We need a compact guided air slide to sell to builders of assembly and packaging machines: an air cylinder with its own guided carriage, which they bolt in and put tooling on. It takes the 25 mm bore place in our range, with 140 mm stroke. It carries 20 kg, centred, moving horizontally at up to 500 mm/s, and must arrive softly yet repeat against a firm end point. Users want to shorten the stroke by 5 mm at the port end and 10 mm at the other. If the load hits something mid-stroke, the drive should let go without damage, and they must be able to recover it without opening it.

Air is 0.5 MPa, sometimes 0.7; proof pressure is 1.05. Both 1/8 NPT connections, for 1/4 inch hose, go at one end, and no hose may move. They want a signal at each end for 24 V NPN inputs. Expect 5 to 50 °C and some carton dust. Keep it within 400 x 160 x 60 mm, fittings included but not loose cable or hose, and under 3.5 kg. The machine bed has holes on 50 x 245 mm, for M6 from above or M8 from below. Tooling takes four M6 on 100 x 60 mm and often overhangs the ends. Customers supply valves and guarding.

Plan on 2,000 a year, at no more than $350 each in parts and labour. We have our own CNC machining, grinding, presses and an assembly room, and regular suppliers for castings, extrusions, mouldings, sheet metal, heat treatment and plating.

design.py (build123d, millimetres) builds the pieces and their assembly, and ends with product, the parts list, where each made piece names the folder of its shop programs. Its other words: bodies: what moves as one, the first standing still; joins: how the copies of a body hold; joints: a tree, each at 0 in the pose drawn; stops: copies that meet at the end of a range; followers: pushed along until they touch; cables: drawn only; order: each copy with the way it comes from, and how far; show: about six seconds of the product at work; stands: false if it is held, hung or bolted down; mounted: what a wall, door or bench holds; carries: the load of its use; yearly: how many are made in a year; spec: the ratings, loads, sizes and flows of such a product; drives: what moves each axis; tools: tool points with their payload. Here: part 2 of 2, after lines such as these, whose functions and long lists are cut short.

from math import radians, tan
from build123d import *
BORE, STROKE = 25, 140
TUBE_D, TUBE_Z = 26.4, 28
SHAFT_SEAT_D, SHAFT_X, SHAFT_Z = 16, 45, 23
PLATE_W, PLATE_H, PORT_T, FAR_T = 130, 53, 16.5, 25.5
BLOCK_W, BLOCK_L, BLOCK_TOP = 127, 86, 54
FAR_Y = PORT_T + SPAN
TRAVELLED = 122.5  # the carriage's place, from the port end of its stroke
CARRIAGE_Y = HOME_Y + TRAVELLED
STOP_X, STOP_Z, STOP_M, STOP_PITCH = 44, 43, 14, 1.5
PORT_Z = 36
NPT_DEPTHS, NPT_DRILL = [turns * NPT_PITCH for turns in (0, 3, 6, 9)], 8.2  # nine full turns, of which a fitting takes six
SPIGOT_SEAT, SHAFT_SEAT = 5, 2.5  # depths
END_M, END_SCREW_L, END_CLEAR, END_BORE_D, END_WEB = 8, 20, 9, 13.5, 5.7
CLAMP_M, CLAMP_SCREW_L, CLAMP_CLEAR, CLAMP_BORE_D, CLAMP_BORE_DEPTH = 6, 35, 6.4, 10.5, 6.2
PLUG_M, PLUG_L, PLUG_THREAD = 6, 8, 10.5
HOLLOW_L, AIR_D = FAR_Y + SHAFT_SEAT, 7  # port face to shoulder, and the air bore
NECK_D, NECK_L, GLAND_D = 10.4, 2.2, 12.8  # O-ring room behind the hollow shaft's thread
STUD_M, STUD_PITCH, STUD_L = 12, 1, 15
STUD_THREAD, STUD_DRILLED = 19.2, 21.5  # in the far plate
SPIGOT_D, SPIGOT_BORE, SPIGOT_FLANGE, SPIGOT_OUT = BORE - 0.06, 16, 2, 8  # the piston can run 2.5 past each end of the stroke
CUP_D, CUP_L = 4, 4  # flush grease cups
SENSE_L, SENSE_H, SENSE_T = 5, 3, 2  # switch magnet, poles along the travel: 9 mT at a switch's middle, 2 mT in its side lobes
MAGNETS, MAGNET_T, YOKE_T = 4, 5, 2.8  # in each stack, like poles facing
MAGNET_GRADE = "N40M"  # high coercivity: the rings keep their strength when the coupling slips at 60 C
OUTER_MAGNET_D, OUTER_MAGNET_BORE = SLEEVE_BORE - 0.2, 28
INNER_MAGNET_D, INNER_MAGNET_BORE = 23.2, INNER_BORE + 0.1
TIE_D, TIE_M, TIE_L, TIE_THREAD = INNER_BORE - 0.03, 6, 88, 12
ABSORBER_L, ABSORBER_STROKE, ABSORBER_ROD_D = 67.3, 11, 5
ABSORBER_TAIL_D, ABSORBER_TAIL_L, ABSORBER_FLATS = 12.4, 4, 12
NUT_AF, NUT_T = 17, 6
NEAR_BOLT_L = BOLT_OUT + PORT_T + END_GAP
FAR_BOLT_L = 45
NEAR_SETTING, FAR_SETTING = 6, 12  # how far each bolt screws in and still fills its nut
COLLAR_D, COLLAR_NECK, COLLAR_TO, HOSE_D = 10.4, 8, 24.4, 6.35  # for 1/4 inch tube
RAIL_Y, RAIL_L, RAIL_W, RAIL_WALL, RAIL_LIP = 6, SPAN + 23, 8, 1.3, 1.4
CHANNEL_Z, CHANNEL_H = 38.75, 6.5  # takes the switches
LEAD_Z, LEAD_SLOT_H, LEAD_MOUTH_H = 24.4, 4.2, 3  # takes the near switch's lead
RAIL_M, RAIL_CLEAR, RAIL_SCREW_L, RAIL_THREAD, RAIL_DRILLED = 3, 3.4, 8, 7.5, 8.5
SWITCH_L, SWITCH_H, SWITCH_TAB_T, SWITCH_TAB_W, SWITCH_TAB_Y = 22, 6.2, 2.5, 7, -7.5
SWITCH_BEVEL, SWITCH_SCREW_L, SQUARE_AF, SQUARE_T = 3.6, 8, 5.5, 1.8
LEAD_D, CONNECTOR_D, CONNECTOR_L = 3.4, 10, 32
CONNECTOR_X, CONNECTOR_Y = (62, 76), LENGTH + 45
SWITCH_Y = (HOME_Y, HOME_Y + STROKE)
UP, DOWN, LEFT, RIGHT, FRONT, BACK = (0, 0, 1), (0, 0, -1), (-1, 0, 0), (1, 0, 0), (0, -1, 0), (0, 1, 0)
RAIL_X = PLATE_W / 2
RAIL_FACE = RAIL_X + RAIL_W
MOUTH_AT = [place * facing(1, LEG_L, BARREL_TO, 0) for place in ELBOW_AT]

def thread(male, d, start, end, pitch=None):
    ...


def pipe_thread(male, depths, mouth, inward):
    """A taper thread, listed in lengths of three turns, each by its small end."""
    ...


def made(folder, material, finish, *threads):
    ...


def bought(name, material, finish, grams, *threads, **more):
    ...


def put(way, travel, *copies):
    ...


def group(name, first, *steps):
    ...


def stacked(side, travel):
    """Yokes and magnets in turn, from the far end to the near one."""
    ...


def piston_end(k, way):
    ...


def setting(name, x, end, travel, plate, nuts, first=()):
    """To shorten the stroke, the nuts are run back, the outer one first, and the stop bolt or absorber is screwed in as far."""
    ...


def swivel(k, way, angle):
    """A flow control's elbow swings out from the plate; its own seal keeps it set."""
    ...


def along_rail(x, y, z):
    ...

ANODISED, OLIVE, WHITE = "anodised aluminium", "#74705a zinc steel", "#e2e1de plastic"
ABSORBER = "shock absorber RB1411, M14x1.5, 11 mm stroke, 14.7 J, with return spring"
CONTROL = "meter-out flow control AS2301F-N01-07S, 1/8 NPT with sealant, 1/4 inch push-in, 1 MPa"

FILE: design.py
BUSHING = "linear ball bushing LM16U 16x28x37, sealed at its outer end"
LOCK_NUT = bought("lock nut M14x1.5, 17 across flats", "steel", "nickel steel", 5, thread(False, STOP_M, (0, 0, 0), (0, 0, NUT_T), STOP_PITCH))
CONTROL_PARTS = ("body", "needle", "lock nut", "banjo", "elbow", "collar")
BOTH = ((1, FRONT), (2, BACK))
NEAR_END, FAR_END = -TRAVELLED, STROKE - TRAVELLED
LEAD_X = RAIL_X + RAIL_W / 2

product = {
    "name": "Guided magnetic rodless air slide, 25 bore x 140 stroke",
    "yearly": 2000,
    "pieces": {
        "Port plate": made("port_plate", "aluminium 6061-T6", ANODISED,
                           *[thread(False, STOP_M, (x, 0, STOP_Z), (x, PORT_T, STOP_Z), STOP_PITCH) for x in (-STOP_X, STOP_X)],
                           *pipe_thread(False, NPT_DEPTHS, (0, 0, PORT_Z), BACK)),
        "Far plate": made("far_plate", "aluminium 6061-T6", ANODISED,
                          *[thread(False, STOP_M, (x, 0, STOP_Z), (x, FAR_T, STOP_Z), STOP_PITCH) for x in (-STOP_X, STOP_X)],
                          thread(False, STUD_M, (SHAFT_X, SHAFT_SEAT + NECK_L, SHAFT_Z), (SHAFT_X, STUD_THREAD, SHAFT_Z), STUD_PITCH)),
        "Solid shaft": made("solid_shaft", "bearing steel 100Cr6", "chrome"),
        "Hollow shaft": made("hollow_shaft", "bearing steel 100Cr6", "chrome", *pipe_thread(False, NPT_DEPTHS, (0, 0, 0), UP),
                             thread(True, STUD_M, (0, 0, HOLLOW_L + NECK_L), (0, 0, HOLLOW_L + STUD_L), STUD_PITCH)),  # 12 N m, with medium thread locker
        "Cylinder tube": made("cylinder_tube", "stainless steel 304", "stainless steel"),
        "Spigot": made("spigot", "aluminium 6061-T6", "aluminium"),
        "Near stop bolt": made("near_stop_bolt", "alloy steel 42CrMo4", "nickel steel", thread(True, STOP_M, (0, 0, 0), (0, 0, NEAR_BOLT_L), STOP_PITCH)),
        "Far stop bolt": made("far_stop_bolt", "alloy steel 42CrMo4", "nickel steel", thread(True, STOP_M, (0, 0, 0), (0, 0, FAR_BOLT_L), STOP_PITCH)),
        "Switch rail": made("switch_rail", "aluminium 6063-T6", ANODISED),
        "Slide block": made("slide_block", "aluminium 6063-T6", ANODISED),
        "Grease ring": made("grease_ring", "aluminium 6061-T6", "aluminium"),
        "Sleeve": made("sleeve", "aluminium 6061-T6", "aluminium"),
        "Spacer": made("spacer", "steel DC01", OLIVE),
        "Outer yoke": made("outer_yoke", "steel DC01", "zinc steel"),
        "Outer wear ring": made("outer_wear_ring", "acetal (POM)", "black plastic"),
        "Wiper": made("wiper", "rubber NBR", "black rubber"),
        "Tie shaft": made("tie_shaft", "stainless steel 303", "stainless steel",
                          *[thread(True, TIE_M, (0, 0, z), (0, 0, z + TIE_THREAD)) for z in (0, TIE_L - TIE_THREAD)]),
        "Inner yoke": made("inner_yoke", "steel DC01", "zinc steel"),
        "Piston half": made("piston_half", "aluminium 6061-T6", "aluminium"),
        "Piston wear ring": made("piston_wear_ring", "acetal (POM)", "black plastic"),
        "Piston seal": made("piston_seal", "rubber NBR", "black rubber"),
        "Damper": made("damper", "TPU", "#c9a24a plastic"),

        "Shaft screw": {"bought": f"ISO4762 M{END_M}x{END_SCREW_L}", "finish": "nickel steel"},  # 12 N m, with medium thread locker
        "Clamp screw": {"bought": f"ISO4762 M{CLAMP_M}x{CLAMP_SCREW_L}", "finish": "nickel steel"},  # 6 N m, with medium thread locker
        "Passage plug": {"bought": f"ISO4026 M{PLUG_M}x{PLUG_L}"},  # sealed and locked by anaerobic sealant, which isn't drawn
        "Rail screw": {"bought": f"ISO7045 M{RAIL_M}x{RAIL_SCREW_L}"},  # with medium thread locker
        "Switch screw": {"bought": f"ISO7045 M{RAIL_M}x{SWITCH_SCREW_L}"},
        "Switch nut": bought("square nut DIN 562 M3", "steel", "zinc steel", 0.3, thread(False, RAIL_M, (0, 0, 0), (0, 0, SQUARE_T))),
        "Piston nut": {"bought": f"ISO7040 M{TIE_M}"},  # 2 N m
        "Piston washer": {"bought": f"ISO7089 M{TIE_M}"},
        "Stop nut": LOCK_NUT,
        "Absorber nut": LOCK_NUT,
        "Shaft O-ring": {"bought": "ORING 10x1.5", "material": "rubber NBR"},
        "Spigot O-ring": {"bought": "ORING 22x1.5", "material": "rubber NBR"},
        "Piston O-ring": {"bought": "ORING 8x1.5", "material": "rubber NBR"},
        "Small retaining ring": bought("internal circlip DIN 472 28x1.2", "spring steel", OLIVE, 1.8, flexible=True),
        "Large retaining ring": bought("internal circlip DIN 472 47x1.75", "spring steel", OLIVE, 6.1, flexible=True),
        "Striker pin": bought("hardened dowel pin ISO 8734 5x8, 60 HRC", "steel", "#74705a steel", 1.2),
        "Grease cup": bought(f"press-in ball grease cup {CUP_D}x{CUP_L}", "brass", "nickel steel", 0.3),
        "Switch magnet": bought(f"NdFeB N40 block magnet {SENSE_L}x{SENSE_H}x{SENSE_T}, magnetised along its length", "NdFeB", "nickel steel", 0.23),
        "Outer magnet": bought(f"NdFeB {MAGNET_GRADE} ring magnet {OUTER_MAGNET_D:g}x{OUTER_MAGNET_BORE}x{MAGNET_T}, axially magnetised", "NdFeB", "nickel steel", 16.7),
        "Inner magnet": bought(f"NdFeB {MAGNET_GRADE} ring magnet {INNER_MAGNET_D}x{INNER_MAGNET_BORE}x{MAGNET_T}, axially magnetised", "NdFeB", "nickel steel", 13.9),
        "Ball bushing shell": bought(BUSHING, "bearing steel", "steel", 55),
        "Ball bushing cage": bought(BUSHING, "steel balls in a resin cage", "black plastic", 14),
        "Absorber body": bought(ABSORBER, "steel", "#47423f blackened steel", 48,
                                thread(True, STOP_M, (0, 0, 0), (0, 0, ABSORBER_L - ABSORBER_TAIL_L), STOP_PITCH)),
        "Absorber rod": bought(ABSORBER, "steel", "chrome", 6),
        "Flow control body": bought(CONTROL, "brass", "nickel steel", 10, *pipe_thread(True, NPT_DEPTHS[:-1], (0, 0, 0), DOWN)),
        "Flow control needle": bought(CONTROL, "brass", "zinc steel", 2.5),
        "Flow control lock nut": bought(CONTROL, "brass", "nickel steel", 1.5),
        "Flow control banjo": bought(CONTROL, "PBT", WHITE, 1.4),
        "Flow control elbow": bought(CONTROL, "PBT", WHITE, 3.2),
        "Flow control collar": bought(CONTROL, "acetal (POM)", "#f0561e plastic", 0.3),
        "Auto switch": bought("solid-state magnetic sensor D-F79, 3-wire NPN, 4.5 to 28 V DC, 40 mA", "PBT", "black plastic", 6),
        "Lead plug": bought("M8 3-pin cable plug, 30 V 3 A", "PBT", "black plastic", 5),
    },
    "bodies": {
        "frame": ["Port plate-1"],
        # The piston is a body of its own, which leads the carriage by 1.3 at 245 N and by 2.1 at 344 N; here the two move as one
        "carriage": [f"{name}-{k + 1}" for count, names in (
            (1, ["Slide block", "Sleeve", "Switch magnet", "Tie shaft"]),
            (2, ["Grease ring", "Grease cup", "Striker pin", "Outer wear ring", "Wiper", "Spacer", "Large retaining ring",
                 "Piston half", "Piston wear ring", "Piston seal", "Piston O-ring", "Damper", "Piston washer", "Piston nut"]),
            (4, ["Ball bushing shell", "Ball bushing cage", "Small retaining ring"]),
            (MAGNETS, ["Outer magnet", "Inner magnet"]),
            (MAGNETS + 1, ["Outer yoke", "Inner yoke"])) for name in names for k in range(count)],
        "near stop": ["Near stop bolt-1"],
        "far stop": ["Far stop bolt-1"],
        "near absorber": ["Absorber body-1"],
        "far absorber": ["Absorber body-2"],
        **{f"{name}-{k + 1}".lower(): [f"{name}-{k + 1}"] for name, count in (("Stop nut", 2), ("Absorber nut", 4)) for k in range(count)},
        **{f"elbow {k}": [f"Flow control elbow-{k}", f"Flow control collar-{k}"] for k in (1, 2)},
        "near rod": ["Absorber rod-1"],
        "far rod": ["Absorber rod-2"],
    },
    "joins": [
        ["Hollow shaft-1", "Port plate-1", "clamp"],
        ["Switch magnet-1", "Slide block-1", "glue"],
        *[[f"{name}-{k}", "Slide block-1", "press"] for name in ("Striker pin", "Grease cup") for k in (1, 2)],
        *[[f"Outer wear ring-{k}", "Sleeve-1", "press"] for k in (1, 2)],
        # The stacks hold about 430 N across the tube's wall, 370 N at 60 C, and are rated 363 N. Overload parts them;
        # it takes 290 N to couple them again, which 0.7 MPa gives with the carriage on a stop.
        ["Inner magnet-1", "Outer magnet-1", "magnet"],
    ],
    # Also set by hand, and drawn fixed: each flow control's needle, lock nut and banjo, and each switch along the rail
    "joints": [
        {"name": "slide", "type": "slide", "on": "frame", "moves": "carriage", "at": [0, CARRIAGE_Y, TUBE_Z], "axis": BACK, "range": [NEAR_END, FAR_END]},
        *setting("near stop", STOP_X, -1, NEAR_SETTING, "Port plate-1", ["Stop nut-1"], first={"elbow 2": 90}),
        *setting("far stop", STOP_X, 1, FAR_SETTING, "Far plate-1", ["Stop nut-2"]),
        *setting("near absorber", -STOP_X, -1, NEAR_SETTING, "Port plate-1", ["Absorber nut-2", "Absorber nut-1"]),
        *setting("far absorber", -STOP_X, 1, FAR_SETTING, "Far plate-1", ["Absorber nut-4", "Absorber nut-3"]),
        swivel(1, 1, 180),
        swivel(2, -1, 130),  # then it nears the machine bed
        {"name": "near rod", "type": "slide", "on": "near absorber", "moves": "near rod", "at": [-STOP_X, PORT_T, STOP_Z], "axis": FRONT, "range": [0, ABSORBER_STROKE]},
        {"name": "far rod", "type": "slide", "on": "far absorber", "moves": "far rod", "at": [-STOP_X, FAR_Y, STOP_Z], "axis": BACK, "range": [0, ABSORBER_STROKE]},
    ],
    # The carriage closes to 1 from each plate: the machine's guard keeps hands out.
    "stops": [{"joint": "slide", "at": NEAR_END, "between": ["Slide block-1", "Near stop bolt-1"]},
              {"joint": "slide", "at": FAR_END, "between": ["Slide block-1", "Far stop bolt-1"]}],
    # 20 kg at 500 mm/s under full thrust put 6 J into an absorber; its own spring brings the rod back.
    "followers": [{"joint": "near rod", "between": ["Absorber rod-1", "Striker pin-1"], "toward": -1},
                  {"joint": "far rod", "between": ["Absorber rod-2", "Striker pin-2"], "toward": -1}],
    # 491 mm2 of piston: 88 N at 0.18 MPa, 245 N at 0.5 MPa and 344 N at 0.7 MPa, before the friction of seals and wear rings.
    "drives": [{"joint": "slide", "by": ["Cylinder tube-1", "Piston half-1"], "rated": 245, "peak": 344, "speed": 500, "brake": False}],
    "tools": [{"on": "Slide block-1", "at": [0, CARRIAGE_Y, BLOCK_TOP], "payload_kg": 20}],
    "carries": [{"on": ["Slide block-1"], "newtons": 196}],
    # Air: 0.18 to 0.7 MPa through the machine's soft-start and dump valve and its 5/3 pressure-centre valve to the two flow controls.
    # The stop button drops both valves and so vents the slide. At each start the centred valve fills both chambers, whose areas are equal,
    # and a pressure switch frees the first stroke only then: meter-out controls cannot brake a stroke into an empty chamber.
    # Supply rail: 24 V DC from the machine's controller and fused there, 10 mA for each switch and 40 mA at most on its output.
    # Auto switch-1 (port end): first cable, 3 x 0.2 mm2, down into the rail's lead groove, to Lead plug-1, input 1.
    # Auto switch-2 (far end): second cable, 3 x 0.2 mm2, along the switch channel, to Lead plug-2, input 2.
    # Plug pins: 1 brown +24 V, 3 blue 0 V, 4 black output.
    # The switches come with 5 m of bare-ended lead; the leads are drawn short, with the plugs that the installer fits
    "cables": [
        {"d": LEAD_D, "finish": "dark grey rubber", "through": [
            along_rail(LEAD_X, SWITCH_Y[0] + SWITCH_L / 2, CHANNEL_Z),
            along_rail(RAIL_FACE + 2.2, SWITCH_Y[0] + 35, CHANNEL_Z - 1),
            along_rail(RAIL_FACE + 2.2, SWITCH_Y[0] + 70, LEAD_Z),
            along_rail(LEAD_X, SWITCH_Y[0] + 95, LEAD_Z),
            along_rail(LEAD_X, RAIL_Y + RAIL_L + 2, LEAD_Z),
            along_rail(CONNECTOR_X[0], CONNECTOR_Y, CONNECTOR_D / 2)]},
        {"d": LEAD_D, "finish": "dark grey rubber", "through": [
            along_rail(LEAD_X, SWITCH_Y[1] + SWITCH_L / 2, CHANNEL_Z),
            along_rail(LEAD_X + 2, FAR_Y - 5, CHANNEL_Z),  # clear of the rail screw's head
            along_rail(LEAD_X + 2, RAIL_Y + RAIL_L + 2, CHANNEL_Z),
            along_rail(CONNECTOR_X[1], CONNECTOR_Y, CONNECTOR_D / 2)]},
    ],
    "order": [
        *[group(f"piston end {k}", f"Piston half-{k}", put(out, 20, f"Piston seal-{k}"), put(out, 10, f"Damper-{k}"),
                put(back, 10, f"Piston wear ring-{k}"), put(back, 10, f"Piston O-ring-{k}"))
          for k, out, back in ((1, FRONT, BACK), (2, BACK, FRONT))],
        # The far piston half is screwed against the tie shaft's shoulder, and the stack is built on it.
        group("piston", "Tie shaft-1", *piston_end(2, BACK), *stacked("Inner", 70), *piston_end(1, FRONT)),
        # The far wear ring is the stack's floor; the near one is pressed down on the stack and shuts it in. Both are packed with grease.
        group("outer stack", "Sleeve-1", put(BACK, 25, "Outer wear ring-2"), *stacked("Outer", 65),
              put(FRONT, 25, "Outer wear ring-1"), put(BACK, 25, "Wiper-2")),
        group("carriage", "Slide block-1",
              *[put(way, 15, f"Striker pin-{k}") for k, way in BOTH],
              put(LEFT, 10, "Grease cup-1"), put(RIGHT, 10, "Grease cup-2"), put(RIGHT, 10, "Switch magnet-1"),
              put(BACK, 15, "Spacer-2"), put(BACK, 15, "Large retaining ring-2"),
              put(BACK, 15, "Small retaining ring-2", "Small retaining ring-4"),
              *[put(FRONT, 90, f"Ball bushing shell-{k}", f"Ball bushing cage-{k}") for k in (2, 4)],
              put(FRONT, 55, "Grease ring-1", "Grease ring-2"),
              *[put(FRONT, 50, f"Ball bushing shell-{k}", f"Ball bushing cage-{k}") for k in (1, 3)],
              put(FRONT, 15, "Small retaining ring-1", "Small retaining ring-3"),
              put(FRONT, 90, "@outer stack"),
              # The tube enters the far wiper from its heel, and the near wiper follows over the tube, heel first.
              put(FRONT, 115, "Cylinder tube-1"),
              *[put(FRONT, 140, name) for name in ("Wiper-1", "Spacer-1", "Large retaining ring-1")]),
        group("air shaft", "Hollow shaft-1", put(BACK, 20, "Shaft O-ring-1")),
        group("near spigot", "Spigot-1", put(FRONT, 10, "Spigot O-ring-1"), put(BACK, 10, "Spigot O-ring-2")),
        group("far spigot", "Spigot-2", put(BACK, 10, "Spigot O-ring-3"), put(FRONT, 10, "Spigot O-ring-4")),
        {"put": ["Far plate-1"]},
        put(RIGHT, 15, "Passage plug-1"),
        put(FRONT, 15, "@far spigot"),
        put(FRONT, 25, "@air shaft"),
        put(FRONT, 10, "Solid shaft-1"),
        put(BACK, 45, "Shaft screw-2"),
        put(FRONT, 250, "@carriage"),
        # The greased piston is pushed in by a plastic rod, with 350 N. It drives the carriage to the far plate and goes on over the stacks'
        # outer detents until its damper meets the far spigot; let go, it springs back 1.5 into register, which a depth gauge proves.
        put(FRONT, 230, "@piston"),
        put(FRONT, 35, "@near spigot"),
        put(FRONT, 25, "Port plate-1"),
        put(FRONT, 35, "Shaft screw-1"),
        put(UP, 50, "Clamp screw-1"),
        put(RIGHT, 15, "Switch rail-1"),
        put(RIGHT, 20, "Rail screw-1", "Rail screw-2"),
        put(FRONT, 60, "Switch nut-1"),
        put(BACK, 85, "Switch nut-2"),
        put(RIGHT, 15, "Auto switch-1", "Auto switch-2"),
        put(RIGHT, 15, "Switch screw-1", "Switch screw-2"),
        put(FRONT, 25, "Near stop bolt-1"),
        put(BACK, 35, "Far stop bolt-1"),
        *[put(way, 20, f"Stop nut-{k}") for k, way in BOTH],
        *[put(way, 45, f"Absorber body-{k}", f"Absorber rod-{k}") for k, way in BOTH],
        *[put(way, 60, f"Absorber nut-{2 * k - n}") for k, way in BOTH for n in (1, 0)],
        *[put(FRONT, 60, *[f"Flow control {part}-{k}" for part in CONTROL_PARTS]) for k in (1, 2)],
        put(UP, 60, "Lead plug-1", "Lead plug-2"),
    ],
    "show": [{"move": {"slide": NEAR_END}, "seconds": 1.3}, {"move": {"slide": FAR_END}, "seconds": 1.4},
             {"move": {"slide": NEAR_END}, "seconds": 1.4}, {"move": {"slide": FAR_END}, "seconds": 1.4},
             {"move": {"slide": 0}, "seconds": 0.5}],
    "stands": False,  # it is bolted to the machine bed
    "mounted": ["Port plate-1", "Far plate-1"],
    "spec": {
        "grams": 2900,
        "size": [None, None, BLOCK_TOP],
        "volts": 24,
        "mates": [["Port plate-1", "1/8 NPT"], ["Hollow shaft-1", "1/8 NPT"], ["Slide block-1", "M6"], ["Port plate-1", "M8"], ["Far plate-1", "M8"]],
        "loads": [{"in": "Cylinder tube-1", "bar": 10.5}, {"in": "Hollow shaft-1", "bar": 10.5},
                  {"on": "Slide block-1", "newtons": 196, "way": DOWN, "at": [0, CARRIAGE_Y, BLOCK_TOP]},
                  {"on": "Striker pin-1", "newtons": 814, "way": BACK, "at": [-STOP_X, CARRIAGE_Y - BLOCK_L / 2, STOP_Z]},
                  {"joint": "slide", "newtons": 344}],
        "flows": [{"of": "air", "bar": 7, "in": list((mouth * Pos(0, 0, -HOSE_D)).position), "out": [0, y, TUBE_Z]}
                  for mouth, y in zip(MOUTH_AT, (PORT_T + SPIGOT_OUT, FAR_Y - SPIGOT_OUT))],
    },
}
